Small offices put equipment into 19-inch cabinets that was never made for one: a tower server laid on its side, or a battery supply with no rails of its own. It needs something to stand on that fits in a few minutes and leaves the front mounting holes free for other units. We want a pair of fixed L-shaped support rails, one for each side of our small cabinet, sold as an option. One person slides the equipment in from the front and may draw it half out for service. Its sides must not be scuffed or rattle. The room is dry and heated, and hands touch every edge.

We build cabinets and enclosures. The works shears, punches, laser-cuts, folds, welds and powder-coats sheet metal. Suppliers provide extrusions, mouldings, castings, rubber and foam goods, and standard fasteners.

| Target or limit | Value |
|---|---|
| Volume | 2,000 pairs a year |
| Equipment | Flat-bottomed, 430 to 450 mm wide, up to 45 kg |
| Sag at the support's free edge, equipment fully in | 2 mm at most |
| Lasting droop after service half out | 0.5 mm at most |
| Height | Within one EIA-310 unit, 44.45 mm |
| Mass of the pair, without fixings | 2.0 kg at most |
| Earth path, each rail to its post | 0.1 ohm at most |
| Works cost, with fixings | 9 euros a pair at most |

| Cabinet interface | Size |
|---|---|
| Depth over the posts' end flanges | 600 mm |
| Opening between the front flanges | 450 mm |
| Between the posts' side flanges, left to right | 485 mm |
| Plain holes in the side flanges | 7 mm, 497 mm apart front to rear |
| Level of the side holes against the unit lines | Not on the cabinet drawing; state what is assumed |

The designer's answer:

**What the equipment does to the rails**

1. **Load.** At the brief's limit the pair carries 45 kg. That is 45 × 9.81 = 441 N, or 220 N a rail.

2. **Where it presses.** A loaded ledge tilts down towards its free edge, so the case rests on its own bottom edge. A centred 430 mm case has that edge about 27 mm from the back of the upright. Pushed over against one side, it has its other edge about 47 mm out. Twist therefore governs, more than plain bending.

3. **Half out.** The case's weight then moves to the front tips of the ledges, beyond the front screws. This is the hardest case for the metal.

**Hanging on the side holes, with one rail for both sides**

4. **Fixing points.** Ears on the front mounting pattern would take holes that other units need and would add a bend at each end. I use the side flanges instead: two 7 mm holes at 497 mm pitch, with the back of the upright towards the posts.

5. **One shape.** The holes lie 46.5 mm from each end, so a rail turned end for end serves the other side. This gives 4,000 of one piece a year instead of 2,000 each of two, and no wrong hand in the box.

6. **Length.** 590 mm leaves 5 mm at each end inside the 600 mm depth, for the flange sheet and play.

**A ledge that a narrow case cannot slip off**

7. **Ledge, 54 mm outside.** With a washer of about 0.7 mm behind each upright, the upright backs are 483.6 mm apart. A 430 mm case against one 5 mm side pad leaves 483.6 − 7 − 430 = 46.6 mm on the far side. A 45 mm ledge would let it drop. 54 mm keeps 7 mm under it, and still 2 mm if the pad is squeezed flat.

8. **Upright, 42 mm outside.** The powder adds about 0.16 mm and the loaded ledge may sag 2 mm, so the rail needs 42.2 + 2 = 44.2 mm of the 44.45 mm unit. A 44 mm upright would reach 46.1 mm and dip into the unit below. The drawing must limit the height over the coat.

9. **No stiffening lip.** Turned up, it would hold the case off the ledge; turned down, it would enter the unit below. A 10 mm lip would add only about a tenth to the twisting stiffness of an open section.

**Sheet thickness, a trade between twist and mass**

10. **2 mm steel.** The developed section is 92.7 mm long, so its twisting constant is 92.7 × 2³ / 3 = 247 mm⁴. With both screwed ends held, a centred 430 mm case twists mid-span by 220 × 27 × 497 / (8 × 80,000 × 247) = 0.019 rad. That is 1.0 mm at the free edge. With the case pushed fully aside it is 1.75 mm, plus about 0.1 mm each from the ledge and the upright bending, so 1.95 mm in all for a case as deep as the span. A short case sags past the 2 mm limit, so the rail is not yet stiff enough.
    - 1.5 mm sheet has 2.4 times the twist, about 4 mm with the case aside, and fails.
    - 2.5 mm sheet brings the pair to about 2.2 kg and breaks the mass limit.

11. **HC380LA steel, not aluminium.** 3 mm aluminium would be as stiff at about half the mass. At roughly three times the price per kilogram of plain steel it still costs over half as much again in metal. The cost aim decides for cold-rolled steel.
    - Plain DC01 is too soft half out. With a 430 mm case against the front flange, and its load spread over 40 mm of bend, the stress near the tip is 6 × 220 × 33 / (40 × 2²) = 270 MPa. DC01 has a minimum yield of 140 MPa, and its bend yields right through at 1.5 × 140 = 210 MPa.
    - With a quarter in hand the rail needs 1.25 × 270 = 340 MPa. HC380LA has at least 380 MPa, at some extra cost.

12. **Upright as a beam.** Taken alone as a 2 × 42 mm strip, it sees 220 × 497 / 8 = 13,700 N mm, or about 23 MPa. Height is no problem.

**Screws that clamp, and a path to earth**

13. **M6 button heads, ISO 7380, 12 mm long.** The low head stands 3.3 mm off the upright, less than the side pad. At 5 N m each screw clamps with about 5 / (0.2 × 0.006) = 4 kN. Friction at 0.15 holds 600 N.
    - With the load at the tip, the front screw sees 220 × 538.5 / 497 = 238 N.
    - The twisting moment there reaches 220 × 37 = 8 N m with the case against the front flange. The clamp on the rim of the 11 mm washer resists 4,000 × 5.5 = 22 N m.

14. **Earth.** Powder insulates. I mask a 16 mm land round each hole on the back, where it does not show. A DIN 6798 A 6.4 toothed washer sits on it and cuts through the post's paint.

15. **Hole height.** The holes are 20 mm below the top, so 22 mm above the underside. I assume that the posts' side holes lie 24.2 mm above a unit line, which leaves 2.2 mm under the rail for the coat and the sag.

**Keeping paint off steel**

16. **Side pads.** A strip of black closed-cell foam, 475 × 38 × 5 mm, covers the flat of each upright between the screws. The last 57.5 mm at each end stay bare, so a sharply skewed case can still touch steel there, and these ends need a cover that the model lacks. The strip stands 1.7 mm above the screw heads and ends 11 mm short of each hole centre, so the heads seat on the coated steel. The pads are about 470 mm apart, outside the 450 mm opening, and carry no weight.

17. **Ledge strips.** On the bare coat a case would rattle. Each ledge has a smooth ABS strip, 580 × 46 × 1 mm, on 1 mm foam tape of the same outline. It lies 0.5 mm clear of the side pad and of the free edge, so a 430 mm case pushed aside still has 53.5 − 46.6 = 6.9 mm of it underneath. The 5 mm left bare at each end clear the rounded corners.

**Making 4,000 of each**

- **Rail blank:** laser-cut, holes and outline together. A blanking die 590 mm long would not pay at this number.
- **Edges:** brushed, because hands meet them and powder thins on sharp edges. The four free corners have a 5 mm radius.
- **Bend:** one press-brake stroke, 2 mm inside radius. The holes clear the bend by 14.5 mm, so they stay round.
- **Finish:** lands masked, then matt black powder, 60 to 100 µm. At 80 µm the holes close to 6.84 mm and still pass M6.
- **Pad:** self-adhesive foam tape, slit to 38 mm by its supplier and cropped to length by one straight rule. No shaped tool and no side scrap.
- **Ledge strip:** ABS strip and double-sided foam tape, both bought 46 mm wide and cropped to length in the same way.
- **Bought, per pair:** four screws, four nuts, four toothed washers.

**Putting it together**

1. Cut, brush, bend, mask and coat the rails. Let them cool and peel off the masks.
2. Wipe the inner face of each upright and the top of each ledge.
3. Centre a pad between the holes, level with the top edge, and roll it on. It goes on after the oven. Then roll the foam tape on to the ledge, and the ABS strip on to the tape.
4. Pack two rails with the bag of fixings.
5. In the cabinet, pass both screws through a rail from the inside and slip a toothed washer on each behind it. Offer the rail to the posts with the ledge down and inward, and start the nuts.
6. Fit the second rail, set both level at the middle of their up-and-down play and tighten. Rest the equipment's rear edge on top of the ledge strips, not against their ends, and slide it in.

**Check against the brief**

| Target | Verdict |
|---|---|
| 2,000 pairs a year | Met: no process needs a shaped die |
| 430 to 450 mm wide, 45 kg | Width met on the ledges, with 7 mm left, or 2 mm if a pad is squeezed flat; a 450 mm case has no play in the cabinet's opening. Strength half out to be tested: 270 MPa by calculation with the case aside, against a yield of 380 MPa. Safe service half out missed: nothing keeps the case from tipping |
| Sag 2 mm | Missed with a short case, to be tested with a long one: about 1.95 mm by calculation with the case pushed aside and its weight spread over the whole span. A short case sags more: one 300 mm deep at mid-span twists the rail 2 − 300 / 497 = 1.4 times as far, which gives 1.4 × 1.75 + 0.2 = 2.6 mm and misses the limit. Both sums take the sheet round the screws as rigid. The rail must be made stiffer within the mass limit. The foam tape under the ledge strip also gives a little, and the test must count this |
| Lasting droop 0.5 mm | To be tested: no lasting set in the bend by calculation, as its 270 MPa with the case aside stays below the 380 MPa yield. The upright round the front screw, where 8 N m passes into an 11 mm washer, has still to be worked out. The 1 mm foam tape under the ledge strip may stay squeezed at the tip, and the test must count this |
| Height 44.45 mm | Not yet shown with the equipment fully in and its weight spread over the whole span: 42.2 mm coated, and 42.2 + 1.95 = 44.15 mm with the sag, which leaves 0.3 mm for the bend's tolerance and any further sag. Missed with a 300 mm deep case pushed aside: 42.2 + 2.6 = 44.8 mm, which the stiffer rail must cure too. To be tested half out, where the tip may dip further. Its place within one unit depends on the assumed hole level, and on the screws' play in the post and the rail, up to 0.5 + 0.4 = 0.9 mm up or down |
| Mass 2.0 kg | Met by the rails, pads and ledge strips: 1.81 kg. The stiffening, end covers, flange guards, hold-down and stop must share the 0.19 kg left, still to be checked |
| Earth 0.1 ohm | To be tested on a coated sample |
| Cost 9 euros | Not costed. Served by one rail shape, one bend and cropped tape; the stronger steel, ledge strips, stiffening, end covers, flange guards, hold-down and stop add to it |

**Weak spots**

- Half out, the 40 mm of bend that shares the load at the tip is an estimate. If only 29 mm share it, the stress reaches the 380 MPa yield, and a bump adds to it. The test must use a 430 mm case pushed to one side.
- Feet near mid-span double the twist, to about 2.2 mm of sag even with a centred case, bending included. The rating is for flat bottoms only.
- Half out, the tip of the ledge may dip more than the 2 mm kept free for it. The same test must measure this, as a full-height unit may sit below.
- The posts' front flanges stand about 10 mm inboard of the pads. A case pushed sideways as it slides touches them first, and a 450 mm case has no play there, so the pads cannot prevent scuffing or rattle at the opening, and that need is missed. A question for the buyer: may the widest case be narrower, to make room for guards on the flanges?
- A case can still tip out, and there is no rear stop, so safe service half out is missed. Weight and friction hold the equipment, and the user must support it before it tips. The kit needs a hold-down over the case's rear half and a stop at half out; their form, mass and cost have to be worked out.

**Before release**

The model that follows has no hold-down, no stop and no guards on the flanges. All three hold up its release, and so does the buyer's answer on the widest case. So do the stiffer rail, the covers for the bare ends and a costing of the whole kit. Fitting in a few minutes has to be timed on a cabinet. One person should not lift 45 kg to the ledges, so the instructions must call for a lifting table.

design.py (build123d, millimetres) builds the pieces and their assembly, and ends with product, the parts list, where each made piece names the folder of its shop programs. Its other words: joins: how the copies of a body hold; order: each copy with the way it comes from, and how far; stands: false if it is held, hung or bolted down; mounted: what a wall, door or bench holds; part_of: the larger machine; carries: the load of its use; yearly: how many are made in a year; spec: the ratings, loads, sizes and flows of such a product; tools: tool points with their payload.

FILE: design.py
from build123d import *


# Rail: one angle serves left and right, turned end for end
LENGTH = 590
HEIGHT = 42  # upright, outside; leaves 2 mm of one EIA-310 unit, 44.45, for the ledge's sag
WIDTH = 54  # ledge, outside
SHEET = 2
BEND_R = 2  # inside
CORNER_R = 5
HOLE_D = 7  # clearance for M6, ISO 273 coarse
HOLE_PITCH = 497  # from the front post's side flange to the rear post's
HOLE_DROP = 20  # below the top edge; for the posts' own side holes, not their EIA-310 front holes
EARTH_LAND_D = 16  # masked bare round each hole, on the back of the upright, for a toothed washer
RATED_KG = 45
RATED_N = round(RATED_KG * 9.81)

# Side pad: stock foam tape that keeps the equipment off the upright; self-adhesive back
PAD_LENGTH = 475  # ends short of the screw heads
PAD_HEIGHT = HEIGHT - SHEET - BEND_R  # from the bend to the top edge
PAD_THICK = 5  # covers an ISO 7380 M6 head, 3.3 high, until it is squeezed by a third

# Ledge strip: smooth plastic on foam tape of the same outline, so that the equipment does not rattle
STRIP_LENGTH = LENGTH - 2 * CORNER_R  # ends where the ledge's rounded corners start
STRIP_WIDTH = WIDTH - SHEET - PAD_THICK - 1  # 0.5 clear of the side pad and of the free edge
STRIP_THICK = 1
TAPE_THICK = 1

SECOND_RAIL = (-50, 155, 0)


def make_rail():
    """Steel angle along x. The origin is the middle of its heel; the ledge points to -y."""
    with BuildPart() as rail:
        with BuildSketch(Plane.YZ) as section:
            Rectangle(WIDTH, SHEET, align=(Align.MAX, Align.MIN))
            Rectangle(SHEET, HEIGHT, align=(Align.MAX, Align.MIN))
            fillet(section.vertices().sort_by_distance((-SHEET, SHEET, 0))[0], BEND_R)
            fillet(section.vertices().sort_by_distance((0, 0, 0))[0], BEND_R + SHEET)
        extrude(amount=LENGTH / 2, both=True)
        ledge_corners = rail.edges().filter_by(Axis.Z).group_by(Axis.Y)[0]
        upright_corners = rail.edges().filter_by(Axis.Y).group_by(Axis.Z)[-1]
        fillet(ledge_corners + upright_corners, CORNER_R)
        with Locations(Plane.XZ.offset(SHEET) * Pos(0, HEIGHT - HOLE_DROP)):
            with GridLocations(HOLE_PITCH, 0, 2, 1):
                Hole(HOLE_D / 2)
    return rail.part


def make_side_pad():
    """Foam strip along x, lying on its adhesive face."""
    with BuildPart() as pad:
        with BuildSketch():
            Rectangle(PAD_LENGTH, PAD_HEIGHT)
        extrude(amount=PAD_THICK)
    return pad.part


def make_ledge_tape():
    """Foam tape along x, sticky on both faces."""
    with BuildPart() as tape:
        with BuildSketch():
            Rectangle(STRIP_LENGTH, STRIP_WIDTH)
        extrude(amount=TAPE_THICK)
    return tape.part


def make_ledge_strip():
    """Plastic strip along x, on which the equipment slides."""
    with BuildPart() as strip:
        with BuildSketch():
            Rectangle(STRIP_LENGTH, STRIP_WIDTH)
        extrude(amount=STRIP_THICK)
    return strip.part


if __name__ == "__main__":
    rail, side_pad = make_rail(), make_side_pad()
    ledge_tape, ledge_strip = make_ledge_tape(), make_ledge_strip()
    on_upright = Location((0, -SHEET, HEIGHT - PAD_HEIGHT / 2), (90, 0, 0))
    strip_y = -(WIDTH + SHEET + PAD_THICK) / 2  # midway between the side pad and the free edge
    on_ledge = Location((0, strip_y, SHEET))
    on_tape = Location((0, strip_y, SHEET + TAPE_THICK))
    assembly = Compound(children=[
        Location((0, 0, 0)) * rail,  # Rail-1
        Location(SECOND_RAIL) * rail,  # Rail-2
        on_upright * side_pad,  # Side pad-1
        Location(SECOND_RAIL) * on_upright * side_pad,  # Side pad-2
        on_ledge * ledge_tape,  # Ledge tape-1
        Location(SECOND_RAIL) * on_ledge * ledge_tape,  # Ledge tape-2
        on_tape * ledge_strip,  # Ledge strip-1
        Location(SECOND_RAIL) * on_tape * ledge_strip,  # Ledge strip-2
    ])

product = {
    "name": "Fixed L-shaped rack rail pair",
    "yearly": 2000,
    "pieces": {
        # The finish is a matt black powder coat
        "Rail": {"folder": "rail", "material": "steel HC380LA", "finish": "#2c2c2c paint"},
        # Closed-cell foam rubber with an acrylic adhesive film
        "Side pad": {"folder": "side_pad", "material": "foam", "finish": "#181818 foam"},
        # Thin foam with an acrylic adhesive film on both faces
        "Ledge tape": {"folder": "ledge_tape", "material": "foam", "finish": "#181818 foam"},
        "Ledge strip": {"folder": "ledge_strip", "material": "plastic ABS", "finish": "#202020 plastic"},
    },
    "joins": [["Side pad-1", "Rail-1", "glue"], ["Side pad-2", "Rail-2", "glue"],
              ["Ledge tape-1", "Rail-1", "glue"], ["Ledge tape-2", "Rail-2", "glue"],
              ["Ledge strip-1", "Ledge tape-1", "glue"], ["Ledge strip-2", "Ledge tape-2", "glue"]],
    "order": [
        {"put": ["Rail-1", "Rail-2"]},
        {"put": ["Side pad-1", "Side pad-2"], "from": [0, -1, 0], "travel": WIDTH},
        {"put": ["Ledge tape-1", "Ledge tape-2"], "from": [0, 0, 1], "travel": HEIGHT},
        {"put": ["Ledge strip-1", "Ledge strip-2"], "from": [0, 0, 1], "travel": HEIGHT},
    ],
    "stands": False,
    # In use each rail hangs on two ISO 7380 M6x12 button head screws with nuts. At each screw a
    # DIN 6798 A 6.4 toothed washer lies between the earth land and the post, cuts the post's paint
    # and bonds the rail. These fixings come bagged with the kit
    "mounted": ["Rail-1", "Rail-2"],
    "part_of": "19-inch rack cabinet",
    "carries": [{"on": ["Rail-1", "Rail-2"], "newtons": RATED_N}],
    "spec": {
        "size": [LENGTH - SECOND_RAIL[0], WIDTH + SECOND_RAIL[1], HEIGHT],
        "grams": 1805,
        "rated_kg": RATED_KG,
        # Proof loads, each at one point of a ledge: at mid-span, and at the tip with the case half out
        # and against the front flange, which puts its edge 37 from the back of the upright
        "loads": [{"on": "Rail-1", "newtons": RATED_N / 2, "way": [0, 0, -1], "at": [x, y, SHEET]}
                  for x, y in ((0, -WIDTH / 2), (CORNER_R - LENGTH / 2, -37))],
        # Two holes in line, at the cabinet's own pitch; no 19-inch front pattern
        "mates": [["Rail-1", f"holes {HOLE_PITCH}"], ["Rail-2", f"holes {HOLE_PITCH}"]],
        # With the equipment out, two loose screws are undone and the rail lifts inward
        "swap": {"pull": [0, -1, 0], "grip": "Rail-1", "tools": True},
    },
}
